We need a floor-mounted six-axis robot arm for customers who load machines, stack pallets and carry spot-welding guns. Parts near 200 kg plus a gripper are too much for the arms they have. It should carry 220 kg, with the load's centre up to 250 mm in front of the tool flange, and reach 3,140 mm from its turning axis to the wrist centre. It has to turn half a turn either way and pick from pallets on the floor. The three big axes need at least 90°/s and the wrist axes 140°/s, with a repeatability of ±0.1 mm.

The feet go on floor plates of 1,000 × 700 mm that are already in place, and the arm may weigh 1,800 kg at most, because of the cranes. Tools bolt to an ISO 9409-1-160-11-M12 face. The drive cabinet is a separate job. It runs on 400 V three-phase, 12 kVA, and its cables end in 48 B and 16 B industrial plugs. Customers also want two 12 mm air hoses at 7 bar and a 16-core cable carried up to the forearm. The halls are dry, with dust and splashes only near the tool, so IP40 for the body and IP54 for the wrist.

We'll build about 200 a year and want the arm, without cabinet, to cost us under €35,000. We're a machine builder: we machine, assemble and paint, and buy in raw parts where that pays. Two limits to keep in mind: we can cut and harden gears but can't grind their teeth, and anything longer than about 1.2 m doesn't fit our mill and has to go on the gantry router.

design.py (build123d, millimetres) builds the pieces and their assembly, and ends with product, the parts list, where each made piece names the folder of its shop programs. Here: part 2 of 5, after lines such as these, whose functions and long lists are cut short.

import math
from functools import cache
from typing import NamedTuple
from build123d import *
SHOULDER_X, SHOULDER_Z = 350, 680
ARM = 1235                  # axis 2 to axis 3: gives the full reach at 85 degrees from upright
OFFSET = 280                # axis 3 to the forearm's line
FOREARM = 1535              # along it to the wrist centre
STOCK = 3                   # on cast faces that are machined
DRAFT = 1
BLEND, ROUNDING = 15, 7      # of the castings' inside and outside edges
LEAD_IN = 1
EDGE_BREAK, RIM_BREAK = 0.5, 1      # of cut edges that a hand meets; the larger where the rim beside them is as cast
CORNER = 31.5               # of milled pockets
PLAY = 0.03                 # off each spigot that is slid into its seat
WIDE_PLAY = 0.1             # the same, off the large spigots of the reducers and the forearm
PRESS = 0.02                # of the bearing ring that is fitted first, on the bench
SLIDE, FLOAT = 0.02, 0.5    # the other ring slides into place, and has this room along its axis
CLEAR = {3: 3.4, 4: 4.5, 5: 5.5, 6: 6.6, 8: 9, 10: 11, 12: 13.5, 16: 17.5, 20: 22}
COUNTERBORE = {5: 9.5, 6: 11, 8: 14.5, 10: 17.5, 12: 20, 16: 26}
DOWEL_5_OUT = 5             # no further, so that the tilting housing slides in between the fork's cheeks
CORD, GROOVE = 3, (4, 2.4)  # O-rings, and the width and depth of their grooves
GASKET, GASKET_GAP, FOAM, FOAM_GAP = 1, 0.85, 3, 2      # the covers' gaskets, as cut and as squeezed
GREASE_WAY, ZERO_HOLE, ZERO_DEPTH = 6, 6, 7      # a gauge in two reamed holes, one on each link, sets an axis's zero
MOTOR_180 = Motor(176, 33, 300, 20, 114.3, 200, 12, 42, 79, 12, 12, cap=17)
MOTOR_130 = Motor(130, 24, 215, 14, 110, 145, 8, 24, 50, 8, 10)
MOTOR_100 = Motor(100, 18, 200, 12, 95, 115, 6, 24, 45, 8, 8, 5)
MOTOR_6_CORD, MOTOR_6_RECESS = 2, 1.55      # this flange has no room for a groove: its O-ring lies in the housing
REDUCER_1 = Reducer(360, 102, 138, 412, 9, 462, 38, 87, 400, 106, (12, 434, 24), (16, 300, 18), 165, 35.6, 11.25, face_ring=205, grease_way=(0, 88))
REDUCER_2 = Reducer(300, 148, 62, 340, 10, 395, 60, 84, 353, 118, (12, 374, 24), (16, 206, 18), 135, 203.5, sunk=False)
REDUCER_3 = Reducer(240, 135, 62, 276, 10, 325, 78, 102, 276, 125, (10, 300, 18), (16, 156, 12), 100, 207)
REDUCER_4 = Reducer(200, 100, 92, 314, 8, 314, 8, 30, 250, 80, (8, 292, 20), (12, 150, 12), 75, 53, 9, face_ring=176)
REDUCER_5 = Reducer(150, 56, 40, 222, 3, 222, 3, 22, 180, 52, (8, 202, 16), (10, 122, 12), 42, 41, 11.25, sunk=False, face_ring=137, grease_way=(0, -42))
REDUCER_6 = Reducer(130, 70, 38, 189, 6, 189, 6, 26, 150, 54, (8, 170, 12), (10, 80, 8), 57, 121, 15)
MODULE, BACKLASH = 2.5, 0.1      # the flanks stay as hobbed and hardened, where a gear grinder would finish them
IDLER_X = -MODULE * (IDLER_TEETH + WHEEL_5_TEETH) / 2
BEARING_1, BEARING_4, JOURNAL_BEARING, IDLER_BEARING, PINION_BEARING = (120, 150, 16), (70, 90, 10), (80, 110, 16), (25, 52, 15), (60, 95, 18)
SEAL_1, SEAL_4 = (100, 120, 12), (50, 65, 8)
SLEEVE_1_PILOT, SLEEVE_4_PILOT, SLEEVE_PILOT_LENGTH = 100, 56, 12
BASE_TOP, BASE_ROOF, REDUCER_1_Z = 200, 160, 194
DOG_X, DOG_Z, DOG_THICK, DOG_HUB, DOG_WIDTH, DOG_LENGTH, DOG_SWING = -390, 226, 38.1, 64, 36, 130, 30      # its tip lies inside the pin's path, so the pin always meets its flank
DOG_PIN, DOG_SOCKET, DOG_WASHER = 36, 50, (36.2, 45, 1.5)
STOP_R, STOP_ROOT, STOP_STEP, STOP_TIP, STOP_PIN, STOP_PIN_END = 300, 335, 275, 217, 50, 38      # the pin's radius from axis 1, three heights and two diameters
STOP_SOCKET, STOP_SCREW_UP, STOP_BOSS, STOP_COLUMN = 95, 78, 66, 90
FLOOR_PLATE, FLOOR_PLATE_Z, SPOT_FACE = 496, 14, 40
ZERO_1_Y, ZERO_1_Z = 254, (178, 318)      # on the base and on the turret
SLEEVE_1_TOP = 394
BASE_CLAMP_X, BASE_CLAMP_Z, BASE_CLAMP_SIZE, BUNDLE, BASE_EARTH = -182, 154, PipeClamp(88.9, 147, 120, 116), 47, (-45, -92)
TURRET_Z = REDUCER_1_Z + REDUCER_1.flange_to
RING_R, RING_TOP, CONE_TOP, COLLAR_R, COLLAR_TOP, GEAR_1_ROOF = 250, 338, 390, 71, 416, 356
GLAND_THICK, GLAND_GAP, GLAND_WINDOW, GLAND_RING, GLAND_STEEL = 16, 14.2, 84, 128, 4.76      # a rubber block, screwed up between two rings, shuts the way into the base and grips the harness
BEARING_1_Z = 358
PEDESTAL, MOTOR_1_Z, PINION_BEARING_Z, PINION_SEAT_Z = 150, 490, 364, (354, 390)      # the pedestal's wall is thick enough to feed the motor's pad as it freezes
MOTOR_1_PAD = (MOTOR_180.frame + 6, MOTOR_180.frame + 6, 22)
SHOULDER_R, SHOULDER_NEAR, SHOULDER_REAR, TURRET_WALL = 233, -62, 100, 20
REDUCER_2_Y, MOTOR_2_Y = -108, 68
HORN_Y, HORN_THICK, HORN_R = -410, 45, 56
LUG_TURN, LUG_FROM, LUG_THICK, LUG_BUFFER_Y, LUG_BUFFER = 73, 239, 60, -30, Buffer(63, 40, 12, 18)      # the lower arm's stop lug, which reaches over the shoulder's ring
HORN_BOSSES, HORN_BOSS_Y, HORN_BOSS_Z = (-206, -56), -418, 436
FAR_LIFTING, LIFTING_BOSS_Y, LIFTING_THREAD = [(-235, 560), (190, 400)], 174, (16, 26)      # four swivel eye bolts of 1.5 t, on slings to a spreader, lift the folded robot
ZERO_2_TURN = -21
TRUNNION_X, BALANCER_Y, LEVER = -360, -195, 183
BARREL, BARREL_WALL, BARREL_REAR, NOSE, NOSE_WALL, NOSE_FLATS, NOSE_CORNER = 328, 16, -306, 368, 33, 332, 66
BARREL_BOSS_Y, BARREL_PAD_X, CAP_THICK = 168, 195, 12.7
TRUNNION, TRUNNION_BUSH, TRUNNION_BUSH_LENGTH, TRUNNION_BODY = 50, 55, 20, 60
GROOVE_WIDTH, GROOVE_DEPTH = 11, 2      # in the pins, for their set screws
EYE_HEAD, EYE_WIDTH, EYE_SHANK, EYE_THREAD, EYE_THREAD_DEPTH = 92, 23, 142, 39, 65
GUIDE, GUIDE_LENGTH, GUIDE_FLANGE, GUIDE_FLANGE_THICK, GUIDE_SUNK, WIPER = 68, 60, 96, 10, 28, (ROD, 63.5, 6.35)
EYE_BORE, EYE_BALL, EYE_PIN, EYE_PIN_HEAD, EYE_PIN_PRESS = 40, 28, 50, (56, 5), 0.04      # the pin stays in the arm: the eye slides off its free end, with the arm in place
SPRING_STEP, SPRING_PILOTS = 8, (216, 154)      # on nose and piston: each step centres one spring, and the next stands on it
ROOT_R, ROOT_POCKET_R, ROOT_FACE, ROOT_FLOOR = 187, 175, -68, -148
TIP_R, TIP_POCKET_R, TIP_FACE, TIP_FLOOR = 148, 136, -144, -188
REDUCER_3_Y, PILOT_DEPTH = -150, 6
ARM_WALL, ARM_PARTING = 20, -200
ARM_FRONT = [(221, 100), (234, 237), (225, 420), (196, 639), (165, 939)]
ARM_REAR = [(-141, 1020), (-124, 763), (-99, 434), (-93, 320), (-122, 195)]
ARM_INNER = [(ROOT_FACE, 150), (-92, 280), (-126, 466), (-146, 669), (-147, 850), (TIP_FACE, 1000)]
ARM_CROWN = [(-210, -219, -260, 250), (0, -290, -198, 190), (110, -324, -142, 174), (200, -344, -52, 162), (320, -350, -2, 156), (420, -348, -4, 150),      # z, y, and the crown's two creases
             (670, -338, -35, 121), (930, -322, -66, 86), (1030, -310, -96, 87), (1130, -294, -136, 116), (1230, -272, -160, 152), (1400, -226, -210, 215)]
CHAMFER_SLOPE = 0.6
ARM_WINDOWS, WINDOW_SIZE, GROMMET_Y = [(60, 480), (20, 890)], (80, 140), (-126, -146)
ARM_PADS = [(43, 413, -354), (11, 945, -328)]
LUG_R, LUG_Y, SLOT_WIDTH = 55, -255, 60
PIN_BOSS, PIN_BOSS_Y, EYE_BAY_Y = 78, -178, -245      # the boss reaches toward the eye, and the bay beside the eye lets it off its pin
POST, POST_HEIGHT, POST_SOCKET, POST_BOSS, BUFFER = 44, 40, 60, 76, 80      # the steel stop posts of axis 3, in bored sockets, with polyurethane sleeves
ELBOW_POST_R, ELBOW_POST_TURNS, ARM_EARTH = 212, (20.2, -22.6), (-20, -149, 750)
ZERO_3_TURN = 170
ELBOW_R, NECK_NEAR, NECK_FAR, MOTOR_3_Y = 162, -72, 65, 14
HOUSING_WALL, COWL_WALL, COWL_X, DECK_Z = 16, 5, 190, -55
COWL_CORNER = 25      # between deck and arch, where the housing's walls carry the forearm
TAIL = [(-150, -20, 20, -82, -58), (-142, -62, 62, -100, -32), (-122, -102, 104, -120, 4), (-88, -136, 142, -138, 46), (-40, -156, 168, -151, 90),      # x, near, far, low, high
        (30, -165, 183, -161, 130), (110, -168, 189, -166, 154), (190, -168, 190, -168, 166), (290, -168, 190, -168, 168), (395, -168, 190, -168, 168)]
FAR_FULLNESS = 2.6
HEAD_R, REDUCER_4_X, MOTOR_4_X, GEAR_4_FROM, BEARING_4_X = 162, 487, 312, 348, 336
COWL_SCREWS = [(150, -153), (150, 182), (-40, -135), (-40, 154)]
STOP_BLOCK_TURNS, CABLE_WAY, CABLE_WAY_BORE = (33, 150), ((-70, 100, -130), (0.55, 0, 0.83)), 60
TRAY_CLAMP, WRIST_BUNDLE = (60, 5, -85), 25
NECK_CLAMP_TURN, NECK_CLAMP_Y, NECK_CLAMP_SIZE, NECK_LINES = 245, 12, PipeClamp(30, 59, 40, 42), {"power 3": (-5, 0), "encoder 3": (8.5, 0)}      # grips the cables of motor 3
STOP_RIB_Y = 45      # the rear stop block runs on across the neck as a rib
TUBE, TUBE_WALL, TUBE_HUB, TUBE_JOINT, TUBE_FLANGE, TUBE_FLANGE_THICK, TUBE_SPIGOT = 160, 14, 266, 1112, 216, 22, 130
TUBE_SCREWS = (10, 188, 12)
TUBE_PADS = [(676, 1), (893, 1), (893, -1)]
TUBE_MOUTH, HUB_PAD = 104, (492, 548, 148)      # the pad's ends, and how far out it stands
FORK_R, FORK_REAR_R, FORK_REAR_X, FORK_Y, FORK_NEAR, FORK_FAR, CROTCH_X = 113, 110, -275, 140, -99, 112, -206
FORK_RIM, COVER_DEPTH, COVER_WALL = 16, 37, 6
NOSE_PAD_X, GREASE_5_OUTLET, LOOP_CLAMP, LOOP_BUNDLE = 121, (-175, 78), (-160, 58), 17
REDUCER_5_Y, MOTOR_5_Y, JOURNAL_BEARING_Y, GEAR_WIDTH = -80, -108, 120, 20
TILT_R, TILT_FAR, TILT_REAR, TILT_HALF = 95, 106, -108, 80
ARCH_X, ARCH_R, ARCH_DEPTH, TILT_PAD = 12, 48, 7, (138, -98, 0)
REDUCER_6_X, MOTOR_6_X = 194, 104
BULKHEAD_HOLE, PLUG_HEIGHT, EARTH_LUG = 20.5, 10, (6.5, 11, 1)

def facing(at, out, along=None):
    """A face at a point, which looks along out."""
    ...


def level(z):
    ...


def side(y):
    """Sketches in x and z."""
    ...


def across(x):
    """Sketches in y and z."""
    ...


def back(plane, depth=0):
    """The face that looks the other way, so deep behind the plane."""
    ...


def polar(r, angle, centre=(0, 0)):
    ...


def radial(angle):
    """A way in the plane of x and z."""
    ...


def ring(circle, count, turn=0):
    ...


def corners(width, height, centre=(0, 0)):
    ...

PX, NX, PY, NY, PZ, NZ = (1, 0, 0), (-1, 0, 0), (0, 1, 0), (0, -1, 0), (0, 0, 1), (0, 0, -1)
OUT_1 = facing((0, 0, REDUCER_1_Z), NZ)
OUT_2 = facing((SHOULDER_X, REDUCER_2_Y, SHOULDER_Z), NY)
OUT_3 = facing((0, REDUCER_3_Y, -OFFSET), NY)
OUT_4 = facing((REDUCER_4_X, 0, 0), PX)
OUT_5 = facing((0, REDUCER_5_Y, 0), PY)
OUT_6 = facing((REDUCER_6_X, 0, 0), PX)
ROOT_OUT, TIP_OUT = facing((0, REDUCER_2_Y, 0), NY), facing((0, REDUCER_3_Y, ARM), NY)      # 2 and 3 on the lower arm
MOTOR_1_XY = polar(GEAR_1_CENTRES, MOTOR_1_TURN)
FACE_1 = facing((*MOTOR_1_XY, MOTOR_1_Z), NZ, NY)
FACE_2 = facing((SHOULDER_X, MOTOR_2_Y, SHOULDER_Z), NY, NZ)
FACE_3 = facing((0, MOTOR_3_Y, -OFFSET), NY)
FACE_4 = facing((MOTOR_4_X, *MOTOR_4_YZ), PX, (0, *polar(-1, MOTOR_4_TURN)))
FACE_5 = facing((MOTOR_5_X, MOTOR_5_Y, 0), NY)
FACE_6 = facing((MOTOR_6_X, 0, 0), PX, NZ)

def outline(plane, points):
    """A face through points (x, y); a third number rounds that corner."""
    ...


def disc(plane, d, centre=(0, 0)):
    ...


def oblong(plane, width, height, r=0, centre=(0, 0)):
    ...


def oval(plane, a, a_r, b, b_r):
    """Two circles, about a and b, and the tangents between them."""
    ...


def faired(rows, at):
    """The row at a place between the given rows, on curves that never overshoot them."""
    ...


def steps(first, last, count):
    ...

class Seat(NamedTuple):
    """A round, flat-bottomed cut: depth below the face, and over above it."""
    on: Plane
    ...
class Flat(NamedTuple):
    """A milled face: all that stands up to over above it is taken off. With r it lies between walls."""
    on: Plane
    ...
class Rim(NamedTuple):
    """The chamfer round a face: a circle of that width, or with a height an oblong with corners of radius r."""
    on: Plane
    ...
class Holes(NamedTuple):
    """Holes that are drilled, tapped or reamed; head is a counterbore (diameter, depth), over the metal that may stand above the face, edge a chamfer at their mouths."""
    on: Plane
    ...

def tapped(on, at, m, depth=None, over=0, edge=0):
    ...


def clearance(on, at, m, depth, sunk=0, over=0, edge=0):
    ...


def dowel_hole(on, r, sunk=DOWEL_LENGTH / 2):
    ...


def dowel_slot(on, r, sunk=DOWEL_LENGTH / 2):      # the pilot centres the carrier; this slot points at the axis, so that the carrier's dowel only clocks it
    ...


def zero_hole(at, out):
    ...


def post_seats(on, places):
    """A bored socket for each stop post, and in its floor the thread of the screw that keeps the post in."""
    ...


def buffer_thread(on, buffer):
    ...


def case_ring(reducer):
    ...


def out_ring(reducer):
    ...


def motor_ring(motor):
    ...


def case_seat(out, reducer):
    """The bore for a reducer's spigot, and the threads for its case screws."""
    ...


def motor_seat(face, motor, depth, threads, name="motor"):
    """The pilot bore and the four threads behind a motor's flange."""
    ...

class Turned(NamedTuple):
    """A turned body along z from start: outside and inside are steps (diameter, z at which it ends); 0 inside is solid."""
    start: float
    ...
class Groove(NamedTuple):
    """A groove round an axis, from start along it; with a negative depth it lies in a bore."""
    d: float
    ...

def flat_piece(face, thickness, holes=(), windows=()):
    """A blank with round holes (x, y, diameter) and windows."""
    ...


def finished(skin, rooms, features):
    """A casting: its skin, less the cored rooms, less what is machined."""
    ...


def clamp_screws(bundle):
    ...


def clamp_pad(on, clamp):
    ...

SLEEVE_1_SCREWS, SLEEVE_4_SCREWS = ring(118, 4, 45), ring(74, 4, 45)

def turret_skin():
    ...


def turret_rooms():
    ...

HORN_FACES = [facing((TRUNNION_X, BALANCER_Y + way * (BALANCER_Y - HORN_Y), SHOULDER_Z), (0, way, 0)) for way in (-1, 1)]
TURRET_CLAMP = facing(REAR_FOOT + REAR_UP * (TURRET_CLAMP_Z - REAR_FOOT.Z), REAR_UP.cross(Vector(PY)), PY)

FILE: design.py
GLAND_Z, GLAND_SCREWS = COLLAR_TOP - GLAND_GAP - GLAND_STEEL, ring((GLAND_WINDOW + SEAL_1[1]) / 2, 6)
TURRET = {
    "underside": Seat(facing((0, 0, TURRET_Z), NZ), 480, 0, STOCK + 1),
    **{f"axis 1 {name}": feature for name, feature in case_seat(OUT_1, REDUCER_1).items()},
    "bearing seat": Seat(facing((0, 0, GEAR_1_ROOF), NZ), BEARING_1[1] + SLIDE, BEARING_1_Z + BEARING_1[2] + FLOAT - GEAR_1_ROOF, lead_in=LEAD_IN),
    "bearing relief": Seat(facing((0, 0, BEARING_1_Z + BEARING_1[2] + FLOAT), NZ), BEARING_1[1] - 10, 3.5),
    "seal seat": Seat(facing((0, 0, SLEEVE_1_TOP - SEAL_1[2] - 4), NZ), SEAL_1[1], COLLAR_TOP - SLEEVE_1_TOP + SEAL_1[2] + 4, fit=True),      # and the gland's; its lead-in is cored
    "stop face": Seat(facing((STOP_R, 0, STOP_ROOT), NZ), STOP_BOSS + 2, 0, 24),
    "stop socket": Seat(facing((STOP_R, 0, STOP_ROOT), NZ), STOP_PIN, STOP_SOCKET, lead_in=LEAD_IN),
    "stop thread": tapped(facing((STOP_R, -STOP_COLUMN / 2, STOP_ROOT + STOP_SCREW_UP), NY), [(0, 0)], 10, (STOP_COLUMN - STOP_PIN) / 2 + 1),
    "motor 1 face": Flat(back(FACE_1), 190, 190),
    "motor 1 rim": Rim(back(FACE_1), *MOTOR_1_PAD),
    **motor_seat(FACE_1, MOTOR_180, 6, 28, "motor 1"),
    "pinion seat": Seat(facing((*MOTOR_1_XY, PINION_SEAT_Z[1]), PZ), PINION_BEARING[1] + SLIDE, PINION_SEAT_Z[1] - PINION_SEAT_Z[0] - 4, fit=True),      # its lead-in is cored
    "axis 1 zero hole": zero_hole((0, RING_R, ZERO_1_Z[1]), PY),
    "axis 2 zero hole": zero_hole(Vector(radial(ZERO_2_TURN)) * SHOULDER_R + (SHOULDER_X, -45, SHOULDER_Z), radial(ZERO_2_TURN)),
    "axis 1 plugs": tapped(level(CONE_TOP + 1), [polar(125, -60), polar(125, 190)], 10, CONE_TOP + 1 - GEAR_1_ROOF, over=2),
    "flange recess": Seat(facing((SHOULDER_X, SHOULDER_NEAR, SHOULDER_Z), NY), REDUCER_2.flange + 3, REDUCER_2.flange_to + REDUCER_2_Y - SHOULDER_NEAR, 1),
    **{f"axis 2 {name}": feature for name, feature in case_seat(OUT_2, REDUCER_2).items()},
    "motor 2 face": Seat(back(FACE_2), 264, 0, STOCK + 1),
    **motor_seat(FACE_2, MOTOR_180, 24, 18, "motor 2"),
    "axis 2 plugs": tapped(back(FACE_2), ring(224, 2), 10, 24),
    **{f"{name} horn bore": Seat(face, TRUNNION_BODY, HORN_THICK, lead_in=LEAD_IN) for name, face in zip(("near", "far"), HORN_FACES)},      # right through
    "horn threads": tapped(facing((TRUNNION_X - HORN_R, BALANCER_Y, SHOULDER_Z), NX), [(way * (BALANCER_Y - HORN_Y - HORN_THICK / 2), 0) for way in (-1, 1)], 10, HORN_R - TRUNNION_BODY / 2 + 1, over=8),
    "clamp threads": tapped(TURRET_CLAMP, clamp_screws(BUNDLE), 6, over=1),
    "near lifting threads": tapped(side(HORN_BOSS_Y), [(x, HORN_BOSS_Z) for x in HORN_BOSSES], *LIFTING_THREAD, edge=EDGE_BREAK),
    **{f"{name} lifting thread": tapped(facing((x, y, z), PY), [(0, 0)], *LIFTING_THREAD, edge=EDGE_BREAK) for name, (x, z), y in zip(("horn", "shoulder"), FAR_LIFTING, (HORN_FACES[1].origin.Y, LIFTING_BOSS_Y))},
}


def make_turret():
    return finished(turret_skin(), turret_rooms(), TURRET)


# ================================================================ lower arm
def arm_outline(y, inset=0):
    """The arm seen along its axes: two rings, a front that bows forward, a rear that is drawn in to clear the balancer."""
    root = [polar(ROOT_R - inset, angle) for angle in (158, 250, 340)]
    tip = [polar(TIP_R - inset, angle, (0, ARM)) for angle in (1, 90, 181)]
    front = Edge.make_spline([root[2], *((x - inset, z) for x, z in ARM_FRONT), tip[0]], [polar(1, 70), polar(1, 91)])
    rear = Edge.make_spline([tip[2], *((x + inset, z) for x, z in ARM_REAR), root[0]], [polar(1, 271), polar(1, 248)])
    return side(y) * Face(Wire([Edge.make_three_point_arc(*root), front, Edge.make_three_point_arc(*tip), rear]))


def crown_section(z, inset=0):
    """All that lies outside the arm's crown and its two long chamfers."""
    _, y, rear, front = faired(ARM_CROWN, z)
    y, rear, front, run = y + inset, rear + inset / 4, front - inset / 4, 170
    return outline(level(z), [(rear - run, y + run * CHAMFER_SLOPE), (rear, y, 24), (front, y, 24), (front + run, y + run * CHAMFER_SLOPE), (front + run, -400), (rear - run, -400)])


def inner_side(inset=0):
    """All that lies beyond the arm's inner face."""
    line = [(y - inset, z) for y, z in ARM_INNER]
    low, high = (line[0][0], -250), (line[-1][0], ARM + 200)
    return across(0) * Face(Wire([Edge.make_line(low, line[0]), Edge.make_spline(line, [(0, 1), (0, 1)]), *Wire.make_polygon([line[-1], high, (0, high[1]), (0, low[1]), low], close=False).edges()]))


def arm_body(inset, first, last):
    lean = math.tan(math.radians(DRAFT))
    with BuildPart() as body:
        loft([arm_outline(y, inset + abs(y - ARM_PARTING) * lean) for y in (-370, ARM_PARTING, -50)], ruled=True)
        loft([crown_section(z, inset) for z in steps(first, last, 24)], mode=Mode.SUBTRACT)
        extrude(inner_side(inset), 300, both=True, mode=Mode.SUBTRACT)
    return body.part


ELBOW_POSTS = [polar(ELBOW_POST_R, 90 - turn) for turn in ELBOW_POST_TURNS]      # forward and down from axis 3
LUG_CENTRE = Vector(radial(LUG_TURN)) * (LUG_FROM + LUG_BUFFER.d / 2)
LUG_BUFFER_SEATS = [facing(LUG_CENTRE + (0, LUG_BUFFER_Y, 0) + Vector(radial(LUG_TURN + turn)) * (LUG_THICK / 2), radial(LUG_TURN + turn), PY) for turn in (-90, 90)]


def lug_section(y, margin=0):
    return oblong(facing(LUG_CENTRE + (0, y, 0), PY, radial(LUG_TURN)), LUG_BUFFER.d + 2 * margin, LUG_THICK + 2 * margin, 4 + margin)


@cache
def arm_skin():
    with BuildPart() as skin:
        add(arm_body(0, ARM_CROWN[0][0], ARM_CROWN[-1][0]))
        extrude(oval(side(ARM_PARTING), (-LEVER, 0), LUG_R, (-90, -8), 108), ROOT_FACE - 2 - ARM_PARTING, dir=PY, taper=DRAFT)      # lug for the balancer's pin
        for x, z, y in ARM_PADS:      # pads for a dress pack
            extrude(oblong(facing((x, y + 16, z), NY), 96, 38, 15), 16, taper=12)
        foot_y = LUG_BUFFER_Y - LUG_BUFFER.d / 2      # stop lug, on a spreading foot
        loft([lug_section(foot_y - 44, 24), lug_section(foot_y - 8, 0.2), lug_section(foot_y + LUG_BUFFER.d + 1, -1.1)], ruled=True)
    return skin.part


@cache
def arm_rooms():
    recess_y = REDUCER_2_Y + PILOT_DEPTH
    with BuildPart() as hollow:
        add(arm_body(ARM_WALL, ARM_CROWN[0][0], ARM_CROWN[-1][0]))
        extrude(oblong(side(0), 600, ARM - 230, centre=(0, ARM / 2 + 20)), 400, mode=Mode.INTERSECT)
        extrude([disc(side(0), 2 * (ROOT_POCKET_R + ARM_WALL)), disc(side(0), 2 * (TIP_POCKET_R + ARM_WALL), (0, ARM))], 400, mode=Mode.SUBTRACT)
        extrude([disc(side(TIP_FACE), POST_BOSS, (x, ARM - z)) for x, z in ELBOW_POSTS], POST_SOCKET + 14, mode=Mode.SUBTRACT)      # bosses for the stop posts
        extrude(lug_section(ROOT_FACE, 36), -64, mode=Mode.SUBTRACT)      # the wall is thick under the stop lug
        extrude([oblong(side(-40), *WINDOW_SIZE, 39, at) for at in ARM_WINDOWS], 160)
    with BuildPart() as wall:      # round the eye's slot
        extrude(outline(side(ROOT_FLOOR + 1), [(-200, 96), (-127, 64, 22), (-127, -140), (-200, -140)]), ROOT_FLOOR + 1 - LUG_Y)
        fillet(wall.faces().sort_by(Axis.Y)[0].edges().filter_by(lambda e: e.center().X > -190 and e.center().Z > -130), ROUNDING)
    with BuildPart() as pocket:
        revolve(outline(Plane.XY, [(0, -380), (ROOT_POCKET_R + 1, -380), (ROOT_POCKET_R - 3, ROOT_FLOOR, 10), (60, ROOT_FLOOR), (60, REDUCER_2_Y + STOCK), (REDUCER_2.carrier / 2 - STOCK, REDUCER_2_Y + STOCK),
                                   (REDUCER_2.carrier / 2 - STOCK, recess_y), (ROOT_POCKET_R - 2, recess_y), (ROOT_POCKET_R - 1, ROOT_FACE + 10), (0, ROOT_FACE + 10)]), Axis.Y)
        add(wall.part, mode=Mode.SUBTRACT)
        fillet(pocket.edges(Select.NEW), ROUNDING)
    with BuildPart() as rooms:
        add([hollow.part, pocket.part])
        revolve(outline(level(ARM), [(0, -380), (TIP_POCKET_R + 2, -380), (TIP_POCKET_R - 2, TIP_FLOOR, 10), (50, TIP_FLOOR), (50, REDUCER_3_Y + STOCK), (REDUCER_3.carrier / 2 - STOCK, REDUCER_3_Y + STOCK),
                                     (REDUCER_3.carrier / 2 - STOCK, TIP_FACE + 10), (0, TIP_FACE + 10)]), Axis((0, 0, ARM), PY))
        extrude(outline(side(BALANCER_Y), [(-250, 130), (-186, 130), (-134, 30, 45), (-134, -40, 45), (-132, -116), (-112, -152), (-250, -152)]), SLOT_WIDTH / 2, both=True)      # slot for the eye
        extrude(oval(side(BALANCER_Y), (-LEVER, 0), EYE_HEAD / 2 + 2, (-LEVER - LUG_R, 0), EYE_HEAD / 2 + 2), BALANCER_Y - EYE_BAY_Y, dir=NY)
        extrude(disc(side(PIN_BOSS_Y), PIN_BOSS, (-LEVER, 0)), BALANCER_Y + SLOT_WIDTH / 2 - PIN_BOSS_Y, dir=PY, mode=Mode.SUBTRACT)
        extrude(disc(side(recess_y), EYE_PIN + 30, (-LEVER, 0)), 44, dir=PY)
        extrude(disc(side(BALANCER_Y), EYE_PIN - 2 * STOCK, (-LEVER, 0)), 100, dir=PY)
    return rooms.part


PIN_FACE = facing((-LEVER, REDUCER_2_Y + PILOT_DEPTH, 0), PY)
ARM_EARTH_FACE = facing(ARM_EARTH, PY, NZ)
ROOT_COVER_SCREWS, TIP_COVER_SCREWS = ring(280, 3), ring(202, 3)
LOWER_ARM = {
    "root seat": Seat(back(ROOT_OUT, PILOT_DEPTH), REDUCER_2.carrier, PILOT_DEPTH, lead_in=LEAD_IN),
    "tip seat": Seat(back(TIP_OUT, PILOT_DEPTH), REDUCER_3.carrier, PILOT_DEPTH, lead_in=LEAD_IN),
    "pin bore": Seat(PIN_FACE, EYE_PIN, PIN_FACE.origin.Y - PIN_BOSS_Y + 0.5),
    "pin head seat": Seat(PIN_FACE, EYE_PIN_HEAD[0] + 2, EYE_PIN_HEAD[1]),
    "root dowel slot": dowel_slot(back(ROOT_OUT), REDUCER_2.dowel_r),
    "tip dowel slot": dowel_slot(back(TIP_OUT), REDUCER_3.dowel_r),
    "root holes": clearance(side(ROOT_FLOOR), out_ring(REDUCER_2), 16, REDUCER_2_Y - ROOT_FLOOR, 17),
    "tip holes": clearance(facing((0, TIP_FLOOR, ARM), NY), out_ring(REDUCER_3), 16, REDUCER_3_Y - TIP_FLOOR, 17),
    "root cover threads": tapped(side(ROOT_FLOOR), ROOT_COVER_SCREWS, 5),
    "tip cover threads": tapped(facing((0, TIP_FLOOR, ARM), NY), TIP_COVER_SCREWS, 5),
    **post_seats(facing((0, TIP_FACE, ARM), PY), ELBOW_POSTS),
    **{f"buffer thread {k}": buffer_thread(seat, LUG_BUFFER) for k, seat in enumerate(LUG_BUFFER_SEATS, 1)},
    "earth face": Seat(ARM_EARTH_FACE, SPOT_FACE + 12, 0, 4),
    "earth thread": tapped(ARM_EARTH_FACE, [(0, 0)], 6),
    "axis 2 zero hole": zero_hole(Vector(radial(ZERO_2_TURN)) * (ROOT_R - 1) + (0, -125, 0), radial(ZERO_2_TURN)),
    "axis 3 zero hole": zero_hole(Vector(radial(ZERO_3_TURN)) * TIP_R + (0, -168, ARM), radial(ZERO_3_TURN)),
    **{f"pad {k + 1} threads": tapped(facing((x, y, z), NY), [(-26, 0), (26, 0)], 8, 14, edge=EDGE_BREAK) for k, (x, z, y) in enumerate(ARM_PADS)},
}


def make_lower_arm():
    return finished(arm_skin(), arm_rooms(), LOWER_ARM)


# ================================================================ balancer barrel: x along the rod, from the trunnions
def nose_section(x, flats, corner, r):
    a, b = flats / 2, flats / 2 - corner
    return outline(across(x), [(y, z, r) for y, z in ((a, -b), (a, b), (b, a), (-b, a), (-a, b), (-a, -b), (-b, -a), (b, -a))])


@cache
def barrel_skin():
    inside = BARREL - 6
    with BuildPart() as skin:
        revolve(outline(Plane.XZ, [(BARREL_REAR - STOCK - 9, 0), (BARREL_REAR - STOCK, BARREL / 2), (NOSE - 30, BARREL / 2), (NOSE - 30, 0)]), Axis.X)
        loft([nose_section(170, inside - 12, (inside - 12) * 0.293, 120), nose_section(290, NOSE_FLATS, NOSE_CORNER, 20), nose_section(NOSE, NOSE_FLATS, NOSE_CORNER, 8)], ruled=True)
        extrude(outline(side(0), [(NOSE - 60, NOSE_FLATS / 2 + 2), (NOSE + 5, NOSE_FLATS / 2 - 13), (NOSE + 5, NOSE_FLATS / 2 + 2)]), 150, both=True, mode=Mode.SUBTRACT)      # clears the arm at full backward lean
        end = BARREL_BOSS_Y + STOCK
        revolve(outline(Plane.XY, [(0, -end - 2.5), (48, -end), (48, end), (0, end + 2.5)]), Axis.Y)
        for x in (-BARREL_PAD_X, BARREL_PAD_X):      # lifting pads
            extrude(oblong(level(BARREL / 2 - 12), 34, 96, 12, (x, 0)), 32, taper=6)
    return skin.part


@cache
def barrel_rooms():
    r, seat, guide, recess_r = BARREL / 2 - BARREL_WALL, NOSE - NOSE_WALL, NOSE - GUIDE_SUNK, GUIDE_FLANGE / 2 + 2 - STOCK
    outer, middle = (d / 2 for d in SPRING_PILOTS)
    with BuildPart() as rooms:
        revolve(outline(Plane.XZ, [(BARREL_REAR - 20, 0), (BARREL_REAR - 20, r), (seat, r, 4), (seat, outer), (seat - SPRING_STEP, outer - 1, 2), (seat - SPRING_STEP, middle), (seat - 2 * SPRING_STEP, middle - 1, 2), (seat - 2 * SPRING_STEP, 50, 3),
                                   (guide - GUIDE_LENGTH, 47, 4), (guide - GUIDE_LENGTH, GUIDE / 2 - STOCK), (guide + STOCK, GUIDE / 2 - STOCK), (guide + STOCK, recess_r), (NOSE + 10, recess_r), (NOSE + 10, 0)]), Axis.X)
    return rooms.part


CAP_SCREWS, GUIDE_SCREWS = ring(BARREL - BARREL_WALL, 12, 15), ring(84, 4, 45)
GUIDE_FACE = facing((NOSE - GUIDE_SUNK, 0, 0), PX)
BARREL_CUTS = {
    "rear face": Seat(facing((BARREL_REAR, 0, 0), NX), BARREL + 20, 0, STOCK + 2),
    "cap threads": tapped(facing((BARREL_REAR, 0, 0), NX), CAP_SCREWS, 8, 20),
    "guide recess": Seat(facing((NOSE, 0, 0), PX), GUIDE_FLANGE + 4, GUIDE_SUNK),
    **{f"{name} boss": Seat(facing((0, way * BARREL_BOSS_Y, 0), (0, way, 0)), 102, 0, 2 * STOCK) for name, way in (("near", -1), ("far", 1))},
    "guide bore": Seat(GUIDE_FACE, GUIDE, GUIDE_LENGTH, lead_in=LEAD_IN),
    "guide threads": tapped(GUIDE_FACE, GUIDE_SCREWS, 5, 12),
    **{f"{name} bush bore": Seat(facing((0, way * BARREL_BOSS_Y, 0), (0, way, 0)), TRUNNION_BUSH, 26, lead_in=LEAD_IN) for name, way in (("near", -1), ("far", 1))},
    "pad threads": tapped(level(BARREL / 2 + 20), corners(2 * BARREL_PAD_X, 56), 10, 18, edge=EDGE_BREAK),
}


def make_barrel():
    return finished(barrel_skin(), barrel_rooms(), BARREL_CUTS)


# ================================================================ elbow housing and cowl
def tail_section(x, near, far, low, high):
    """Round on the near side, fuller on the far side, where motor 4 lies."""
    points = []
    for k in range(24):
        c, s = polar(1, k * 15 - 90)
        power = FAR_FULLNESS if c > 0 else 2
        scale_by = (abs(c) ** power + abs(s) ** power) ** (-1 / power)
        points.append((x, c * scale_by * (far if c > 0 else -near), (low + high) / 2 + s * scale_by * (high - low) / 2))
    return Face(Wire([Edge.make_spline(points, periodic=True, parameters=list(range(25)))]))


@cache
def tail(wall=0, last=TAIL[-1][0]):
    """The housing's body and the cowl as one shape; with wall, the room in it."""
    first, sections = TAIL[0][0], []
    for t in steps(0, 1, 16):
        x = first + (last - first - wall) * t ** 1.8
        _, near, far, low, high = faired(TAIL, x)
        inset = wall * min(1, 0.3 + (x - first) / 60)
        sections.append(tail_section(x + wall, near + inset, far - inset, low + inset, high - inset))
    with BuildPart() as body:
        loft(sections)
    return body.part


def neck_profile(y, inset=0):
    centre, r = (0, -OFFSET), ELBOW_R - inset
    arc = [polar(r, angle, centre) for angle in (164, 260, 340)]
    flank = [arc[2], (206 - inset, -220 + inset / 2), (340 - inset, -150 + inset)]
    top = [flank[2], (flank[2][0], -100), (-118 + inset, -100), arc[0]]
    return side(y) * Face(Wire([Edge.make_three_point_arc(*arc), Edge.make_spline(flank, [polar(1, 70), polar(1, 24)]), *Wire.make_polygon(top, close=False).edges()]))


def cowl_room():
    return oblong(side(0), 400, 300, COWL_CORNER, (COWL_X - 200, DECK_Z + 150))


def cowl_seam(width):
    """A band along the housing's arch, and round its corner down to the deck."""
    foot, top = COWL_X - COWL_CORNER, DECK_Z + 300
    return outline(side(0), [(foot, DECK_Z), (COWL_X, DECK_Z, COWL_CORNER), (COWL_X, top), (COWL_X - width, top), (COWL_X - width, DECK_Z + width, COWL_CORNER - width), (foot, DECK_Z + width)])


def stop_block(turn):
    return facing((polar(1, turn)[0] * 200, NECK_NEAR, polar(1, turn)[1] * 200 - OFFSET), NY, (polar(1, turn)[0], 0, polar(1, turn)[1]))


NECK_CLAMP = facing(Vector(radial(NECK_CLAMP_TURN)) * (ELBOW_R + 2) + (0, NECK_CLAMP_Y, -OFFSET), radial(NECK_CLAMP_TURN), PY)

@cache
def elbow_skin():
    front = REDUCER_4_X - REDUCER_4.flange_to + STOCK
    with BuildPart() as neck:
        extrude(neck_profile(NECK_NEAR), NECK_FAR - NECK_NEAR, dir=PY)
        fillet(neck.edges().filter_by(lambda e: e.geom_type != GeomType.LINE and e.center().Y > 0), 18)
        fillet(neck.edges().filter_by(lambda e: e.geom_type != GeomType.LINE and e.center().Y < NECK_NEAR + 1), 5)
    with BuildPart() as skin:
        add(tail())
        add(neck.part)
        fillet(skin.edges(Select.NEW), BLEND)
        extrude(cowl_room(), 250, both=True, mode=Mode.SUBTRACT)
        revolve(outline(Plane.XZ, [(380, 0), (380, HEAD_R), (front, HEAD_R - 1, 3), (front, 0)]), Axis.X)
        extrude([oblong(level(DECK_Z), 22, 22, 4, (x, y - math.copysign(4, y))) for x, y in COWL_SCREWS[:2]], -24, taper=2)      # lugs for the cowl
        extrude(oblong(facing((374, -140, 0), NY), 160, 76, 6), 32, taper=10)      # pad for the rating plate
        extrude(oblong(facing((248, 0, 150), PZ), 96, 44, 8), 46, taper=6)      # pad for a dress pack
        extrude(oblong(stop_block(STOP_BLOCK_TURNS[0]).offset(-20), 92, 52, 6, (-8, 0)), 78, taper=3)
        fillet(skin.edges(Select.NEW), ROUNDING)
        extrude(oblong(stop_block(STOP_BLOCK_TURNS[1]).offset(-40), 80, 52, 6, (-16, 0)), 98, taper=3)
        extrude(oblong(stop_block(STOP_BLOCK_TURNS[1]).offset(-40), 80, 52, 6, (-16, 0)), NECK_NEAR + 40 - STOP_RIB_Y)
        extrude(oblong(facing((-208, (STOP_RIB_Y - 118) / 2, 119 - OFFSET), NX), STOP_RIB_Y + 118, 46), -82)      # it stands on this foot in the mill
        extrude(clamp_pad(NECK_CLAMP, NECK_CLAMP_SIZE), -8)
    return skin.part


@cache
def elbow_rooms():
    axis_3 = (0, -OFFSET)
    with BuildPart() as tray:
        add(tail(HOUSING_WALL, MOTOR_4_X + 2))
        extrude(neck_profile(NECK_NEAR + HOUSING_WALL, HOUSING_WALL + 2), NECK_FAR - NECK_NEAR - 2 * HOUSING_WALL, dir=PY)
        extrude(disc(side(NECK_NEAR - 60), 2 * (ELBOW_R + HOUSING_WALL), axis_3), 42 - NECK_NEAR, dir=PY, mode=Mode.SUBTRACT)
        extrude(oblong(stop_block(STOP_BLOCK_TURNS[1]), 100, 90, 20, (-50, 0)), NECK_NEAR - NECK_FAR, mode=Mode.SUBTRACT)      # the wall is solid behind the rear stop block
        extrude(disc(side(-20), 2 * ELBOW_R - 30, axis_3), NECK_FAR + 20, dir=PY, mode=Mode.SUBTRACT)
        extrude(oblong(side(0), 220, 200, 30, (240, -254)), 80, both=True, mode=Mode.SUBTRACT)      # wall behind the neck's pocket
        extrude(oblong(FACE_4.offset(-STOCK), MOTOR_130.frame, MOTOR_130.frame, 31), 20, mode=Mode.SUBTRACT)      # pad for motor 4
        extrude(disc(across(MOTOR_4_X - STOCK), 84), 20, mode=Mode.SUBTRACT)
        extrude([disc(level(DECK_Z - 30), 26, at) for at in COWL_SCREWS], 31, mode=Mode.SUBTRACT)
        extrude(oblong(level(TRAY_CLAMP[2]), 26, 62, 6, TRAY_CLAMP[:2]), -75, mode=Mode.SUBTRACT)      # post for the clamp of the wrist's cables
        extrude(disc(facing(*CABLE_WAY, PY), CABLE_WAY_BORE), 50, both=True)      # cable way
    seat_r, spigot_r, spigot_y = REDUCER_3.flange / 2 + 1 - STOCK, REDUCER_3.spigot / 2 - STOCK, REDUCER_3_Y + REDUCER_3.flange_to - STOCK
    with BuildPart() as rooms:
        add(tray.part)
        revolve(outline(level(-OFFSET), [(0, NECK_NEAR - 70), (seat_r + 5, NECK_NEAR - 70), (seat_r + 5, NECK_NEAR - 1), (seat_r, NECK_NEAR - 1), (seat_r, spigot_y), (spigot_r, spigot_y), (spigot_r, -21), (122, -10, 5), (54, -10), (54, MOTOR_3_Y + STOCK), (0, MOTOR_3_Y + STOCK)]), Axis((0, 0, -OFFSET), PY))
        extrude(outline(side(spigot_y), [(0, -OFFSET), polar(260, 160, axis_3), (-250, -480), (250, -480), polar(260, 4, axis_3)]), 40)      # here the reducer's flange is the ring's rim
        extrude(oblong(side(MOTOR_3_Y + STOCK), 196, 196, 32, axis_3), NECK_FAR - MOTOR_3_Y + 6, dir=PY)
        revolve(outline(Plane.XZ, [(MOTOR_4_X - 20, 0), (MOTOR_4_X - 20, 28), (GEAR_4_FROM, 28), (GEAR_4_FROM, 140, 8), (GEAR_4_FROM + 39, 140, 8), (GEAR_4_FROM + 54, REDUCER_4.spigot / 2 - STOCK), (490, REDUCER_4.spigot / 2 - STOCK), (490, 0)]), Axis.X)
        extrude(disc(FACE_4.offset(-20), 72), 60)
        extrude(outline(side(-36), [(168, -300), (178, -208, 30), (268, -166), (300, -200), (220, -300)]), 78, dir=PY)      # pocket in the neck
    return rooms.part


TRAY_CLAMP_FACE = facing(TRAY_CLAMP, PZ, PY)
ELBOW = {
    "front face": Seat(OUT_4.offset(-REDUCER_4.flange_to), 2 * HEAD_R + 20, 0, STOCK + 1),
    "front rim": Rim(OUT_4.offset(-REDUCER_4.flange_to), 2 * HEAD_R - 2),
    **{f"axis 4 {name}": feature for name, feature in case_seat(OUT_4, REDUCER_4).items()},
    "bearing seat": Seat(facing((GEAR_4_FROM, 0, 0), PX), BEARING_4[1] + SLIDE, GEAR_4_FROM - BEARING_4_X + FLOAT, lead_in=LEAD_IN),
    "bearing relief": Seat(facing((BEARING_4_X - FLOAT, 0, 0), PX), BEARING_4[1] - 8, 3.5),
    "motor 4 face": Flat(back(FACE_4), MOTOR_130.frame + 4, MOTOR_130.frame + 4, CORNER),
    "seal face": Seat(facing((MOTOR_4_X, 0, 0), NX), 88, 0, STOCK + 1),
    "seal seat": Seat(facing((MOTOR_4_X, 0, 0), NX), SEAL_4[1], SEAL_4[2], lead_in=0.5),
    **motor_seat(FACE_4, MOTOR_130, 6, 20, "motor 4"),
    "flange recess": Seat(facing((0, NECK_NEAR, -OFFSET), NY), REDUCER_3.flange + 2, REDUCER_3.flange_to + REDUCER_3_Y - NECK_NEAR, 2),
    **{f"axis 3 {name}": feature for name, feature in case_seat(OUT_3, REDUCER_3).items()},
    "motor 3 face": Flat(back(FACE_3), 192, 192, CORNER),
    **motor_seat(FACE_3, MOTOR_180, 24, 18, "motor 3"),
    "cowl threads": tapped(level(DECK_Z), COWL_SCREWS, 6, 16, over=1),
    "axis 3 inlet": tapped(facing((173, -22, 24 - OFFSET), PX), [(0, 0)], 10, 42, over=2),
    "axis 3 outlet": tapped(facing((0, -22, -ELBOW_R - OFFSET), NZ), [(0, 0)], 10, 29, over=1),
    **{f"axis 4 {name}": tapped(facing((GEAR_4_FROM + 18, 0, way * TAIL[-1][4]), (0, 0, way)), [(0, 0)], 10, 30, over=1) for name, way in (("inlet", -1), ("outlet", 1))},
    "pad threads": tapped(level(196), [(222, 0), (274, 0)], 8, edge=EDGE_BREAK),
    "clamp threads": tapped(TRAY_CLAMP_FACE, clamp_screws(WRIST_BUNDLE), 6),
    "neck clamp threads": tapped(NECK_CLAMP, ring(NECK_CLAMP_SIZE.pitch, 2), 6, 15),
    "axis 3 zero hole": zero_hole(Vector(radial(ZERO_3_TURN)) * ELBOW_R + (0, 0, -OFFSET), radial(ZERO_3_TURN)),
    "axis 4 zero hole": zero_hole((436, -172, 0), NY),
}


def make_elbow_housing():
    return finished(elbow_skin(), elbow_rooms(), ELBOW)


OUTLET_FACE = facing((46, 193, 10), PY)      # user socket and air unions
OUTLET_USER, OUTLET_AIR, OUTLET_WALL, COWL_FOOT, COWL_GATE = (-36, 0), [(2, 0), (36, 0)], 5, 8, (-110, 0)


def screw_bays(z, wall=0):
    return [oval(level(z), (x, y), 7 + wall, (x, y + math.copysign(60, y)), 20 + wall) for x, y in COWL_SCREWS]


@cache
def cowl_skin():
    with BuildPart() as skin:
        add(tail())
        extrude(oblong(OUTLET_FACE, 126, 50, 11), -40)
        extrude([disc(level(DECK_Z), 22, at) for at in COWL_SCREWS], COWL_FOOT)
        extrude(cowl_room(), 250, both=True, mode=Mode.INTERSECT)
        extrude(cowl_seam(FOAM_GAP), 250, both=True, mode=Mode.SUBTRACT)
        extrude(screw_bays(DECK_Z + COWL_FOOT), 200, mode=Mode.SUBTRACT)
    return skin.part


@cache
def cowl_rooms():
    with BuildPart() as rooms:
        add(tail(COWL_WALL))
        extrude(oblong(OUTLET_FACE.offset(-OUTLET_WALL), 114, 38, 6), -50)
        extrude(screw_bays(DECK_Z - 1, COWL_WALL), 200, mode=Mode.SUBTRACT)
        extrude(disc(level(DECK_Z - 1), 21, COWL_GATE), 80, taper=4, mode=Mode.SUBTRACT)      # the metal is poured through this post
    return rooms.part


COWL = {
    "screw holes": clearance(facing((0, 0, DECK_Z), NZ), [(x, -y) for x, y in COWL_SCREWS], 6, COWL_FOOT),
    "outlet holes": Holes(OUTLET_FACE, [OUTLET_USER, *OUTLET_AIR], BULKHEAD_HOLE, OUTLET_WALL),
}


def make_cowl():
    return finished(cowl_skin(), cowl_rooms(), COWL)


def make_cowl_seal():      # stuck to the housing, under the cowl's arch
    _, near, far, low, high = faired(TAIL, COWL_X)
    with BuildPart() as strip:
        for inset, mode in ((1, Mode.ADD), (9, Mode.SUBTRACT)):
            extrude(tail_section(COWL_X, near + inset, far - inset, low + inset, high - inset), 2 * COWL_CORNER, both=True, mode=mode)
        extrude(Pos(0.05, 0, 0) * cowl_seam(FOAM), 250, both=True, mode=Mode.INTERSECT)
    return strip.part


# ================================================================ forearm tube
TUBE_FLANGE_X, HUB_WALL = TUBE_JOINT - TUBE_FLANGE_THICK, 28


@cache
def tube_skin():
    rear, r = REDUCER_4_X - 5 - STOCK, TUBE / 2
    with BuildPart() as skin:
        revolve(outline(Plane.XZ, [(rear - 10, 0), (rear, TUBE_HUB / 2), (552, TUBE_HUB / 2 - 1, 22), (590, r, 30), (TUBE_FLANGE_X - STOCK - 2, r), (TUBE_FLANGE_X - STOCK, TUBE_FLANGE / 2), (TUBE_JOINT + STOCK, TUBE_FLANGE / 2),
                                   (TUBE_JOINT + STOCK + 3, TUBE_SPIGOT / 2 + STOCK), (TUBE_JOINT + 6 + STOCK, TUBE_SPIGOT / 2 + STOCK), (TUBE_JOINT + 11 + STOCK, 0)]), Axis.X)
        for x, way in TUBE_PADS:      # pads for a dress pack
            extrude(oblong(facing((x, 0, way * (r - 14)), (0, 0, way)), 38, 84, 16), 36, taper=8)
        first, last, out = HUB_PAD
        extrude(oblong(level(0), last - first, 40, 5, ((first + last) / 2, 20 - out)), 14, both=True, taper=3)      # pad for the zero of axis 4
    return skin.part


@cache
def tube_rooms():
    r, seat_r = TUBE / 2 - TUBE_WALL, REDUCER_4.carrier / 2 - STOCK
    with BuildPart() as rooms:
        revolve(outline(Plane.XZ, [(460, 0), (460, seat_r), (REDUCER_4_X - STOCK, seat_r), (REDUCER_4_X - STOCK, SLEEVE_4_PILOT / 2 - STOCK), (REDUCER_4_X + HUB_WALL, SLEEVE_4_PILOT / 2 - STOCK), (REDUCER_4_X + HUB_WALL, 114, 6), (540, 112, 10), (576, r, 30), (1060, r, 30), (1090, TUBE_MOUTH / 2, 30), (TUBE_JOINT + 20, TUBE_MOUTH / 2), (TUBE_JOINT + 20, 0)]), Axis.X)
    return rooms.part


class Spigot(NamedTuple):
    """A shoulder that is faced from d outward, which leaves a spigot of that height."""
    on: Plane
    d: float
    outside: float
    height: float

    def solids(self):
        r, top = self.d / 2, self.height + 2 * STOCK
        return [self.on * Solid.revolve(outline(Plane.XZ, [(r, 0), (self.outside / 2, 0), (self.outside / 2, top), (0, top), (0, self.height), (r - LEAD_IN, self.height), (r, self.height - LEAD_IN)]), 360, Axis.Z)]


TUBE_CUTS = {
    "hub face": Seat(back(OUT_4, 5), TUBE_HUB + 20, 0, 2 * STOCK),
    "carrier seat": Seat(back(OUT_4, 5), REDUCER_4.carrier, 5, lead_in=LEAD_IN),
    "sleeve seat": Seat(back(OUT_4), SLEEVE_4_PILOT, HUB_WALL, lead_in=LEAD_IN),
    "carrier threads": tapped(back(OUT_4), out_ring(REDUCER_4), 12, 20),
    "dowel slot": dowel_slot(back(OUT_4), REDUCER_4.dowel_r),
    "sleeve threads": tapped(back(OUT_4), SLEEVE_4_SCREWS, 5, 14),
    "head face": Groove(TUBE + 4, TUBE_FLANGE_X - 6, 6, Axis.X, 30),
    "head rim": Rim(facing((TUBE_FLANGE_X, 0, 0), NX), TUBE_FLANGE),
    "spigot": Spigot(facing((TUBE_JOINT, 0, 0), PX), TUBE_SPIGOT - WIDE_PLAY, TUBE_FLANGE + 20, 6),
    "flange holes": clearance(facing((TUBE_JOINT, 0, 0), PX), ring(*TUBE_SCREWS[1:], 15), 10, TUBE_FLANGE_THICK),
    "flange dowel": dowel_hole(facing((TUBE_JOINT, 0, 0), PX), TUBE_SCREWS[1] / 2),
    "zero hole": zero_hole((HUB_PAD[0] + 16, -HUB_PAD[2], 0), NY),
    **{f"pad {k + 1} threads": tapped(facing((x, 0, way * (TUBE / 2 + 22)), (0, 0, way)), [(0, -22), (0, 22)], 8, 14, edge=EDGE_BREAK) for k, (x, way) in enumerate(TUBE_PADS)},
}


def make_forearm_tube():
    return finished(tube_skin(), tube_rooms(), TUBE_CUTS)


# ================================================================ wrist fork and its covers
def wrist_oval(plane, inset=0):
    return oval(plane, (0, 0), FORK_R - inset, (FORK_REAR_X, 0), FORK_REAR_R - inset)


FORK_FACE_X = TUBE_JOINT - FOREARM


@cache
def fork_skin():
    with BuildPart() as skin:
        loft([wrist_oval(side(y), inset) for y, inset in ((-FORK_Y - STOCK, 0.6), (0, -2), (FORK_Y + STOCK, 0.6))], ruled=True)
        extrude(disc(across(FORK_FACE_X - STOCK), TUBE_FLANGE), 140)
        extrude(oblong(facing((-380, 0, -90), NZ), 58, 96, 16), 32, taper=8)      # pad for a dress pack
        extrude(outline(level(0), [(130, FORK_NEAR), (CROTCH_X, FORK_NEAR, 45), (CROTCH_X, FORK_FAR, 45), (130, FORK_FAR)]), 130, both=True, mode=Mode.SUBTRACT)
        extrude(oblong(side(FORK_NEAR), 24, 36, 4, (NOSE_PAD_X - 11.5, 0)), 28, taper=2)      # pad for the zero of axis 5
    return skin.part


@cache
def fork_rooms():
    half = FORK_REAR_R - FORK_RIM
    with BuildPart() as rooms:
        extrude(outline(side(MOTOR_5_Y - 3), [(CROTCH_X - 14, -half, 24), (CROTCH_X - 14, half, 24), (FORK_REAR_X - half, half, half - 8), (FORK_REAR_X - half, -half, half - 8)]), FORK_Y - MOTOR_5_Y + 20, dir=PY)
        extrude(oblong(FACE_5.offset(-STOCK), MOTOR_130.frame, MOTOR_130.frame, 31), 10, mode=Mode.SUBTRACT)      # pad for motor 5
        extrude(disc(FACE_5.offset(-10), 72), 60)
        revolve(outline(Plane.XZ, [(FORK_FACE_X - 20, 0), (FORK_FACE_X - 20, TUBE_SPIGOT / 2 - STOCK), (FORK_FACE_X + 30, TUBE_SPIGOT / 2 - STOCK), (FORK_FACE_X + 32, 90, 8), (-300, 90), (-300, 0)]), Axis.X)
        extrude(disc(side(FORK_NEAR + 5), REDUCER_5.spigot - 2 * STOCK), 60)
        extrude(disc(side(FORK_FAR - 5), JOURNAL_BEARING[1] - 12), 50, dir=PY)
    return rooms.part


class BackFace(Seat):
    """A seat that is reached through the bore behind it."""


class BackChamfer(Seat):
    """The lead-in at the far end of a bore, cut through that bore."""


def cover_ring(inset):
    return [*(polar(FORK_R - inset, turn) for turn in (-90, 0, 90)), *(polar(FORK_REAR_R - inset, turn, (FORK_REAR_X, 0)) for turn in (100, 180, 260)), *((-146, way * ((FORK_R + FORK_REAR_R) / 2 - inset)) for way in (1, -1))]


DECKS = [facing((0, -FORK_Y, 0), NY), facing((0, FORK_Y, 0), PY)]
COVER_SCREWS = cover_ring(FORK_RIM / 2)
IDLER_FACE = facing((IDLER_X, -FORK_Y, 0), NY)
LOOP_CLAMP_FACE = facing((LOOP_CLAMP[0], FORK_Y, LOOP_CLAMP[1]), PY, PZ)
FORK = {
    **{f"{name} deck": Flat(deck.shift_origin(deck.origin + Vector(FORK_REAR_X / 2, 0, 0)), 520, 250) for name, deck in zip(("near", "far"), DECKS)},
    "spigot seat": Seat(DECKS[0], REDUCER_5.spigot, FORK_Y + FORK_NEAR, fit=True),
    "case face": BackFace(OUT_5.offset(-REDUCER_5.flange_to), 2 * FORK_R + 6, 0, STOCK + 1),
    "spigot lead-in": BackChamfer(OUT_5.offset(-REDUCER_5.flange_to), REDUCER_5.spigot, 3, lead_in=2 * LEAD_IN),
    "case holes": clearance(back(OUT_5, FORK_Y + REDUCER_5_Y), case_ring(REDUCER_5), 8, FORK_Y + FORK_NEAR, 10),
    "idler seat": Seat(IDLER_FACE, IDLER_BEARING[0], 12, lead_in=0.5),
    "idler thread": tapped(IDLER_FACE.offset(-12), [(0, 0)], 8, 18),
    "motor face": Flat(back(FACE_5), MOTOR_130.frame + 4, MOTOR_130.frame + 4, CORNER),
    **motor_seat(FACE_5, MOTOR_130, 6, 20),
    "bearing seat": Seat(DECKS[1], JOURNAL_BEARING[1] - PRESS, FORK_Y - JOURNAL_BEARING_Y, lead_in=LEAD_IN),
    **{f"{name} cover threads": tapped(deck, COVER_SCREWS, 5, 14) for name, deck in zip(("near", "far"), DECKS)},
    "outlet way": Holes(DECKS[0], [GREASE_5_OUTLET], GREASE_WAY, 24, "flat"),
    "outlet": tapped(facing((GREASE_5_OUTLET[0], 20 - FORK_Y, FORK_R - 2), PZ), [(0, 0)], 8, 14, over=1),
    "outlet bore": Holes(facing((GREASE_5_OUTLET[0], 20 - FORK_Y, FORK_R - 2), PZ), [(0, 0)], GREASE_WAY, FORK_R + 1 - GREASE_5_OUTLET[1]),
    "clamp threads": tapped(LOOP_CLAMP_FACE, clamp_screws(LOOP_BUNDLE), 6),
    "zero hole": zero_hole((NOSE_PAD_X, FORK_NEAR - 15, 0), PX),
    "rear face": Seat(facing((FORK_FACE_X, 0, 0), NX), TUBE_FLANGE + 20, 0, STOCK + 1),
    "tube seat": Seat(facing((FORK_FACE_X, 0, 0), NX), TUBE_SPIGOT, 8, lead_in=LEAD_IN),
    "tube threads": tapped(facing((FORK_FACE_X, 0, 0), NX), ring(*TUBE_SCREWS[1:], 15), 10, 22),
    "tube dowel": dowel_hole(facing((FORK_FACE_X, 0, 0), NX), TUBE_SCREWS[1] / 2),
}


def make_wrist_fork():
    return finished(fork_skin(), fork_rooms(), FORK)


@cache
def cover_skin():
    with BuildPart() as skin:
        loft([wrist_oval(level(z), inset) for z, inset in ((-STOCK, 0.1), (-1, 0), (14, 0.4), (COVER_DEPTH, 11))], ruled=True)
        fillet(skin.faces().sort_by(Axis.Z)[-1].edges(), 5)
    return skin.part


@cache
def cover_rooms():
    with BuildPart() as rooms:
        loft([wrist_oval(level(z), inset) for z, inset in ((-STOCK - 1, FORK_RIM - 0.5), (COVER_DEPTH - COVER_WALL, FORK_RIM + 1))], ruled=True)
        fillet(rooms.faces().sort_by(Axis.Z)[-1].edges(), 3)
    return rooms.part


COVER_FOOT = 12
COVER = {
    "rim": Flat(facing((FORK_REAR_X / 2, 0, 0), NZ), 520, 250),
    "screw holes": clearance(facing((0, 0, 0), NZ), COVER_SCREWS, 5, COVER_FOOT),
    "screw seats": Holes(level(COVER_DEPTH), cover_ring(5), 15.5, COVER_DEPTH - COVER_FOOT, "flat"),
}


def make_wrist_cover():
    return finished(cover_skin(), cover_rooms(), COVER)


def make_wrist_gasket():
    return flat_piece(wrist_oval(Plane.XY), GASKET, [(x, y, CLEAR[5]) for x, y in COVER_SCREWS], [wrist_oval(Plane.XY, FORK_RIM)])


# ================================================================ tilting housing
TILT_FRONT = REDUCER_6_X - REDUCER_6.flange_to
TILT_MIDDLE = (REDUCER_5_Y + TILT_FAR) / 2
TILT_OPENING, TILT_OPENING_Y = (146, 126, 20), 15
JOURNAL_PILOT, JOURNAL_BORE, JOURNAL_SCREWS, CARRIER_5_PILOT = 76, 44, ring(62, 6), 50


@cache
def tilt_skin():
    with BuildPart() as skin:
        extrude(oblong(across(TILT_REAR), TILT_FAR - REDUCER_5_Y - 6, 2 * TILT_HALF, 22, (TILT_MIDDLE, 0)), 60 - TILT_REAR)
        loft([oblong(across(60), TILT_FAR - REDUCER_5_Y - 6, 2 * TILT_HALF, 22, (TILT_MIDDLE, 0)), oblong(across(112), 152, 156, 40)], ruled=True)
        revolve(outline(Plane.XZ, [(70, 0), (70, 72), (116, 80), (122, TILT_R, 4), (TILT_FRONT + STOCK, TILT_R), (TILT_FRONT + STOCK, 0)]), Axis.X)
        extrude(disc(side(TILT_FAR + STOCK), 2 * TILT_HALF - 4), TILT_FAR - REDUCER_5_Y + 2 * STOCK)
        extrude(oblong(level(TILT_HALF - 10), 34, 60, 14, (118, 0)), 36, taper=8)      # pad for a dress pack
        extrude(oblong(facing(TILT_PAD, NY), 24, 34, 4), -8)      # pad for the zero of axis 5
        for way in (1, -1):      # the arch is left blind, to keep motor 6 shut in
            extrude(oval(level(way * TILT_HALF), (TILT_REAR, TILT_MIDDLE), ARCH_R, (ARCH_X - ARCH_R, TILT_MIDDLE), ARCH_R), ARCH_DEPTH, both=True, mode=Mode.SUBTRACT)
    return skin.part


@cache
def tilt_rooms():
    with BuildPart() as rooms:
        loft([*(oblong(across(x), *TILT_OPENING, (TILT_OPENING_Y, 0)) for x in (TILT_REAR - 10, 64)), oblong(across(MOTOR_6_X + 2), 118, 118, 28)], ruled=True)
        extrude(oblong(FACE_6.offset(-STOCK), MOTOR_100.frame + 8, MOTOR_100.frame + 8, 24), 10, mode=Mode.SUBTRACT)      # pad for motor 6
        revolve(outline(Plane.XZ, [(90, 0), (90, MOTOR_100.pilot / 2 - STOCK), (120, MOTOR_100.pilot / 2 - STOCK), (121, 68, 3), (136, REDUCER_6.spigot / 2 - STOCK), (180, REDUCER_6.spigot / 2 - STOCK), (180, 0)]), Axis.X)
        extrude(disc(side(TILT_FAR + 10), JOURNAL_BORE), 40)
    return rooms.part


TILT_COVER_FACE = facing((TILT_REAR, TILT_MIDDLE, 0), NX)
TILT_COVER_SCREWS = corners(120, 143)
AXIS_5_INLET = facing((0, REDUCER_5_Y + 11, TILT_HALF - 2), PZ)      # grease goes in here, through the reducer and the gears, and out of the fork
TILT = {
    "front face": Seat(OUT_6.offset(-REDUCER_6.flange_to), 2 * TILT_R + 20, 0, STOCK + 1),
    "front rim": Rim(OUT_6.offset(-REDUCER_6.flange_to), 2 * TILT_R),
    **case_seat(OUT_6, REDUCER_6),
    "motor face": Flat(back(FACE_6), 114, 114, CORNER),
    "O-ring recess": Seat(back(FACE_6), MOTOR_100.pilot + 5, MOTOR_6_RECESS),
    "motor pilot": Seat(back(FACE_6), MOTOR_100.pilot, 17, fit=True),
    "motor threads": tapped(back(FACE_6), motor_ring(MOTOR_100), MOTOR_100.m, 10),
    "near face": Seat(back(OUT_5), 2 * TILT_HALF, 0, STOCK + 1),
    "carrier pilot": Seat(back(OUT_5), CARRIER_5_PILOT, 4),
    "carrier threads": tapped(back(OUT_5), out_ring(REDUCER_5), 10, 17.5),
    "dowel slot": dowel_slot(back(OUT_5), REDUCER_5.dowel_r, DOWEL_5_OUT),
    "far face": Seat(facing((0, TILT_FAR, 0), PY), 2 * TILT_HALF, 0, STOCK + 1),
    "journal seat": Seat(facing((0, TILT_FAR, 0), PY), JOURNAL_PILOT, 4, lead_in=0.5),
    "journal threads": tapped(facing((0, TILT_FAR - 4, 0), PY), JOURNAL_SCREWS, 6, 14),
    "cover threads": tapped(TILT_COVER_FACE, TILT_COVER_SCREWS, 5),
    **{name: tapped(facing((130, *polar(TILT_R, turn)), (0, *polar(1, turn))), [(0, 0)], 8, 28, over=1) for name, turn in (("inlet", 270), ("outlet", 45))},
    "axis 5 way": Holes(back(OUT_5), [(0, -REDUCER_5.grease_way[1])], GREASE_WAY, 14, "flat"),
    "axis 5 inlet": tapped(AXIS_5_INLET, [(0, 0)], 8, 14, over=1),
    "axis 5 bore": Holes(AXIS_5_INLET, [(0, 0)], GREASE_WAY, TILT_HALF + 1 + REDUCER_5.grease_way[1]),
    "zero hole": zero_hole(TILT_PAD, NY),
}


def make_tilt_housing():
    return finished(tilt_skin(), tilt_rooms(), TILT)


# ================================================================ turned pieces
def under(z):
    return facing((0, 0, z), NZ)


def pilot_groove(pilot):
    return Groove(pilot - 5, -(SLEEVE_PILOT_LENGTH + GROOVE[0]) / 2, GROOVE[0])


SLEEVE_1 = Turned(-SLEEVE_PILOT_LENGTH, [(SLEEVE_1_PILOT - 2 * PLAY, 0), (134, 8), (SEAL_1[0], SLEEVE_1_TOP - REDUCER_1_Z)], [(88.9, SLEEVE_1_TOP - REDUCER_1_Z)], 1)
SLEEVE_1_HOLES = [clearance(under(0), SLEEVE_1_SCREWS, 6, 8)]
SLEEVE_4 = Turned(-SLEEVE_PILOT_LENGTH, [(SLEEVE_4_PILOT - 2 * PLAY, 0), (88, 8), (SEAL_4[0], REDUCER_4_X - MOTOR_4_X + 6)], [(42, REDUCER_4_X - MOTOR_4_X + 6)], 1)
SLEEVE_4_HOLES = [clearance(under(0), SLEEVE_4_SCREWS, 5, 8)]
STOP_PIN_BODY = Turned(-STOP_SOCKET, [(STOP_PIN - PLAY, STOP_ROOT - STOP_STEP), (STOP_PIN_END, STOP_ROOT - STOP_TIP)], edge=2)      # z runs down from the socket's mouth
STOP_GROOVE = Groove(STOP_PIN - 2 * GROOVE_DEPTH, -STOP_SCREW_UP - GROOVE_WIDTH / 2, GROOVE_WIDTH)
DOG_HEAD = DOG_WASHER[2] + DOG_THICK + 0.4
DOG_PIN_BODY = Turned(-DOG_SOCKET, [(DOG_PIN - 0.05, DOG_HEAD), (48, DOG_HEAD + 6)], [(CLEAR[10], DOG_HEAD - 5), (COUNTERBORE[10], DOG_HEAD + 6)], 1)
POST_BODY = Turned(-POST_SOCKET, [(POST - PLAY, POST_HEIGHT)], [(CLEAR[8], POST_HEIGHT - 22), (COUNTERBORE[8], POST_HEIGHT)], 1)

# Gears: z runs from the output face of the reducer, or from the face of the motor, toward the teeth.
WHEEL_1_TEETH_AT, WHEEL_4_TEETH_AT, WHEEL_5_TEETH_AT, PINION_1_TEETH_AT, PINION_TEETH_AT = (113, 143), (110, 135), (66, 88), (148, 185), (40, 60)
TIP = lambda count: MODULE * (count + 2)
